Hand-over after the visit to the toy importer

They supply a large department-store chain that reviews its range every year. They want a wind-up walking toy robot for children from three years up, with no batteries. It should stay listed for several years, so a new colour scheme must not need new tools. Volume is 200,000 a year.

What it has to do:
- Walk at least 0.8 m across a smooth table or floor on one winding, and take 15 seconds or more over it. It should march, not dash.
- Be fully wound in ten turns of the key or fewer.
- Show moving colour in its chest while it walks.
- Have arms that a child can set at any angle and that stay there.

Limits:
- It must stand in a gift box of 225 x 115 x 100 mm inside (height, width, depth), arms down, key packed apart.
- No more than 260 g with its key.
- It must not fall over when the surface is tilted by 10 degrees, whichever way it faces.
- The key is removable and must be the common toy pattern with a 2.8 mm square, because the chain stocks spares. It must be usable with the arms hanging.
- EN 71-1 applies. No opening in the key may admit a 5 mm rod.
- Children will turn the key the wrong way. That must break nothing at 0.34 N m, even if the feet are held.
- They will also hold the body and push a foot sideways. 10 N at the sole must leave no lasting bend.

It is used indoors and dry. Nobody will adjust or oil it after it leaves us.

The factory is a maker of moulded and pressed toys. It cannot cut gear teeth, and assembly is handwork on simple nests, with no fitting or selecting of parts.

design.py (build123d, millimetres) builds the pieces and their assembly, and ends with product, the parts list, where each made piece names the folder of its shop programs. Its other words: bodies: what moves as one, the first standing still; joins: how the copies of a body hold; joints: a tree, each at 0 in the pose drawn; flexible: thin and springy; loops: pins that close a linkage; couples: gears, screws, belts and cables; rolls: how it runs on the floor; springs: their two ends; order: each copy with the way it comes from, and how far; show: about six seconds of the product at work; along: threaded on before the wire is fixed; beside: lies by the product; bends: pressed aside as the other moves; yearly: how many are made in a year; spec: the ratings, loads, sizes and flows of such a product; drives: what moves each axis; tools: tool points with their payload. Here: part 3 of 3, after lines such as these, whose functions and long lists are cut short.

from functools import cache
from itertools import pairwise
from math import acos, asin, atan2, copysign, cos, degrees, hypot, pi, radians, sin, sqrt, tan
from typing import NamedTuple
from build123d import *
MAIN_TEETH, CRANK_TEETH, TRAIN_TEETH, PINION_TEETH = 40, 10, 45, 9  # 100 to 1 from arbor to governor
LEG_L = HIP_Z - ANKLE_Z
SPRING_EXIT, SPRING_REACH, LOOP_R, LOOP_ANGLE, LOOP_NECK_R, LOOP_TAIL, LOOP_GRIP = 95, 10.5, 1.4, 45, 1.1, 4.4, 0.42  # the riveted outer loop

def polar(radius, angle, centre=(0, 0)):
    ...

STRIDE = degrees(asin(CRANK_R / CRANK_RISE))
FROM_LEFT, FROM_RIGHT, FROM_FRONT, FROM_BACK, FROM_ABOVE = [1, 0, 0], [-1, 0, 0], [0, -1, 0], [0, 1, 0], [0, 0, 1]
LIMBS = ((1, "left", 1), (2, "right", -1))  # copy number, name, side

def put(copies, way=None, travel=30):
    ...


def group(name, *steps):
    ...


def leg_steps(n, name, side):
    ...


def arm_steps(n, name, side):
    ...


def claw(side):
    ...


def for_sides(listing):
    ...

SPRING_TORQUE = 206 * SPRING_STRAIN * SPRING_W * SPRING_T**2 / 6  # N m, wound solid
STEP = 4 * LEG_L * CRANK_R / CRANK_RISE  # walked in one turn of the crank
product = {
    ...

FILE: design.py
    "order": [
        put("Right plate-1"), put("Spring post-1, Governor cup-1", FROM_LEFT),  # the plate lies on a nest, which holds the pivots upright
        group("spring", put("Mainspring-1"), put("Spring rivet-1", [0, *polar(1, SPRING_EXIT)], 10)),
        put("@spring", FROM_LEFT), put("Spring guard-1", FROM_LEFT),  # the spring goes in from a retaining ring
        group("governor", put("Governor shaft-1"), put("Governor weight-1", FROM_RIGHT), put("Governor pinion-1", FROM_LEFT)),
        put("@governor", FROM_LEFT, 40),
        group("arbor", put("Winding arbor-1"), put("Main wheel-1", FROM_LEFT), put("Click plate-1", FROM_LEFT)),
        put("@arbor", FROM_LEFT, 50),
        group("crankshaft", put("Crankshaft-1"), put("Crank pinion-1", FROM_LEFT)),
        put("@crankshaft", FROM_LEFT, 40),
        group("idler", put("Train shaft-1"), put("Idler pinion-1", FROM_LEFT)),
        put("@idler", FROM_LEFT, 40),
        put("Left plate-1", FROM_LEFT),
        group("spindle", put("Disc spindle-1"), put("Disc hub-1", FROM_FRONT)),
        group("bracket", put("Front bracket-1"), put("@spindle", FROM_FRONT), put("Disc gear-1", FROM_BACK), put("Crown wheel-1", FROM_BACK), put("Crown stud-1", FROM_BACK)),
        put("@bracket", FROM_FRONT),
        put("Crank disc-1", FROM_LEFT), put("Crank disc-2", FROM_RIGHT),  # pressed on together, from two nests that hold their pins half a turn apart
        put("Hip rod-1, Link rod-1", FROM_LEFT, 70),
        *for_sides(leg_steps),
        put("Torso front-1", FROM_FRONT, 60),
        put("Colour disc-1", FROM_FRONT),
        group("panel", put("Chest panel-1"), put("Eyelet-1", FROM_FRONT)),
        put("@panel", FROM_FRONT), put("Chest cover-1", FROM_FRONT),
        group("head", put("Head front-1"), put("Eye-1, Eye-2, Mouth-1", FROM_FRONT), put("Head back-1", FROM_BACK)),
        put("@head", FROM_BACK, 50),
        *for_sides(arm_steps),
        put("Torso back-1", FROM_BACK, 60), put("Body screw-1, Body screw-2", FROM_BACK, 45),
        put("Key-1", FROM_ABOVE),
    ],
    "show": [
        {"move": {"wind": 360}, "seconds": 1},
        {"move": {"right shoulder": 60, "left shoulder": -70}, "seconds": 1},
        {"move": {"run": -360, "roll": MAIN_TEETH / CRANK_TEETH * STEP}, "seconds": 4.3, "steady": True},
        {"move": {"right shoulder": 0, "left shoulder": 0}, "seconds": 1},
    ],
    "tools": [{"on": f"{name.title()} arm-1", "at": claw(side), "payload_kg": 0} for _, name, side in LIMBS],  # the claws are fixed and carry nothing
    "spec": {
        "grams": 200,
        "work": [{"drive": "run", "by": "spring", "out": f"{name} hip", "travel": 2 * STRIDE, "newtons": 0.1 * LEG_L, "rated": 1000 * SPRING_TORQUE / 2} for _, name, _ in LIMBS],  # 0.1 N rolls a foot
    },
}
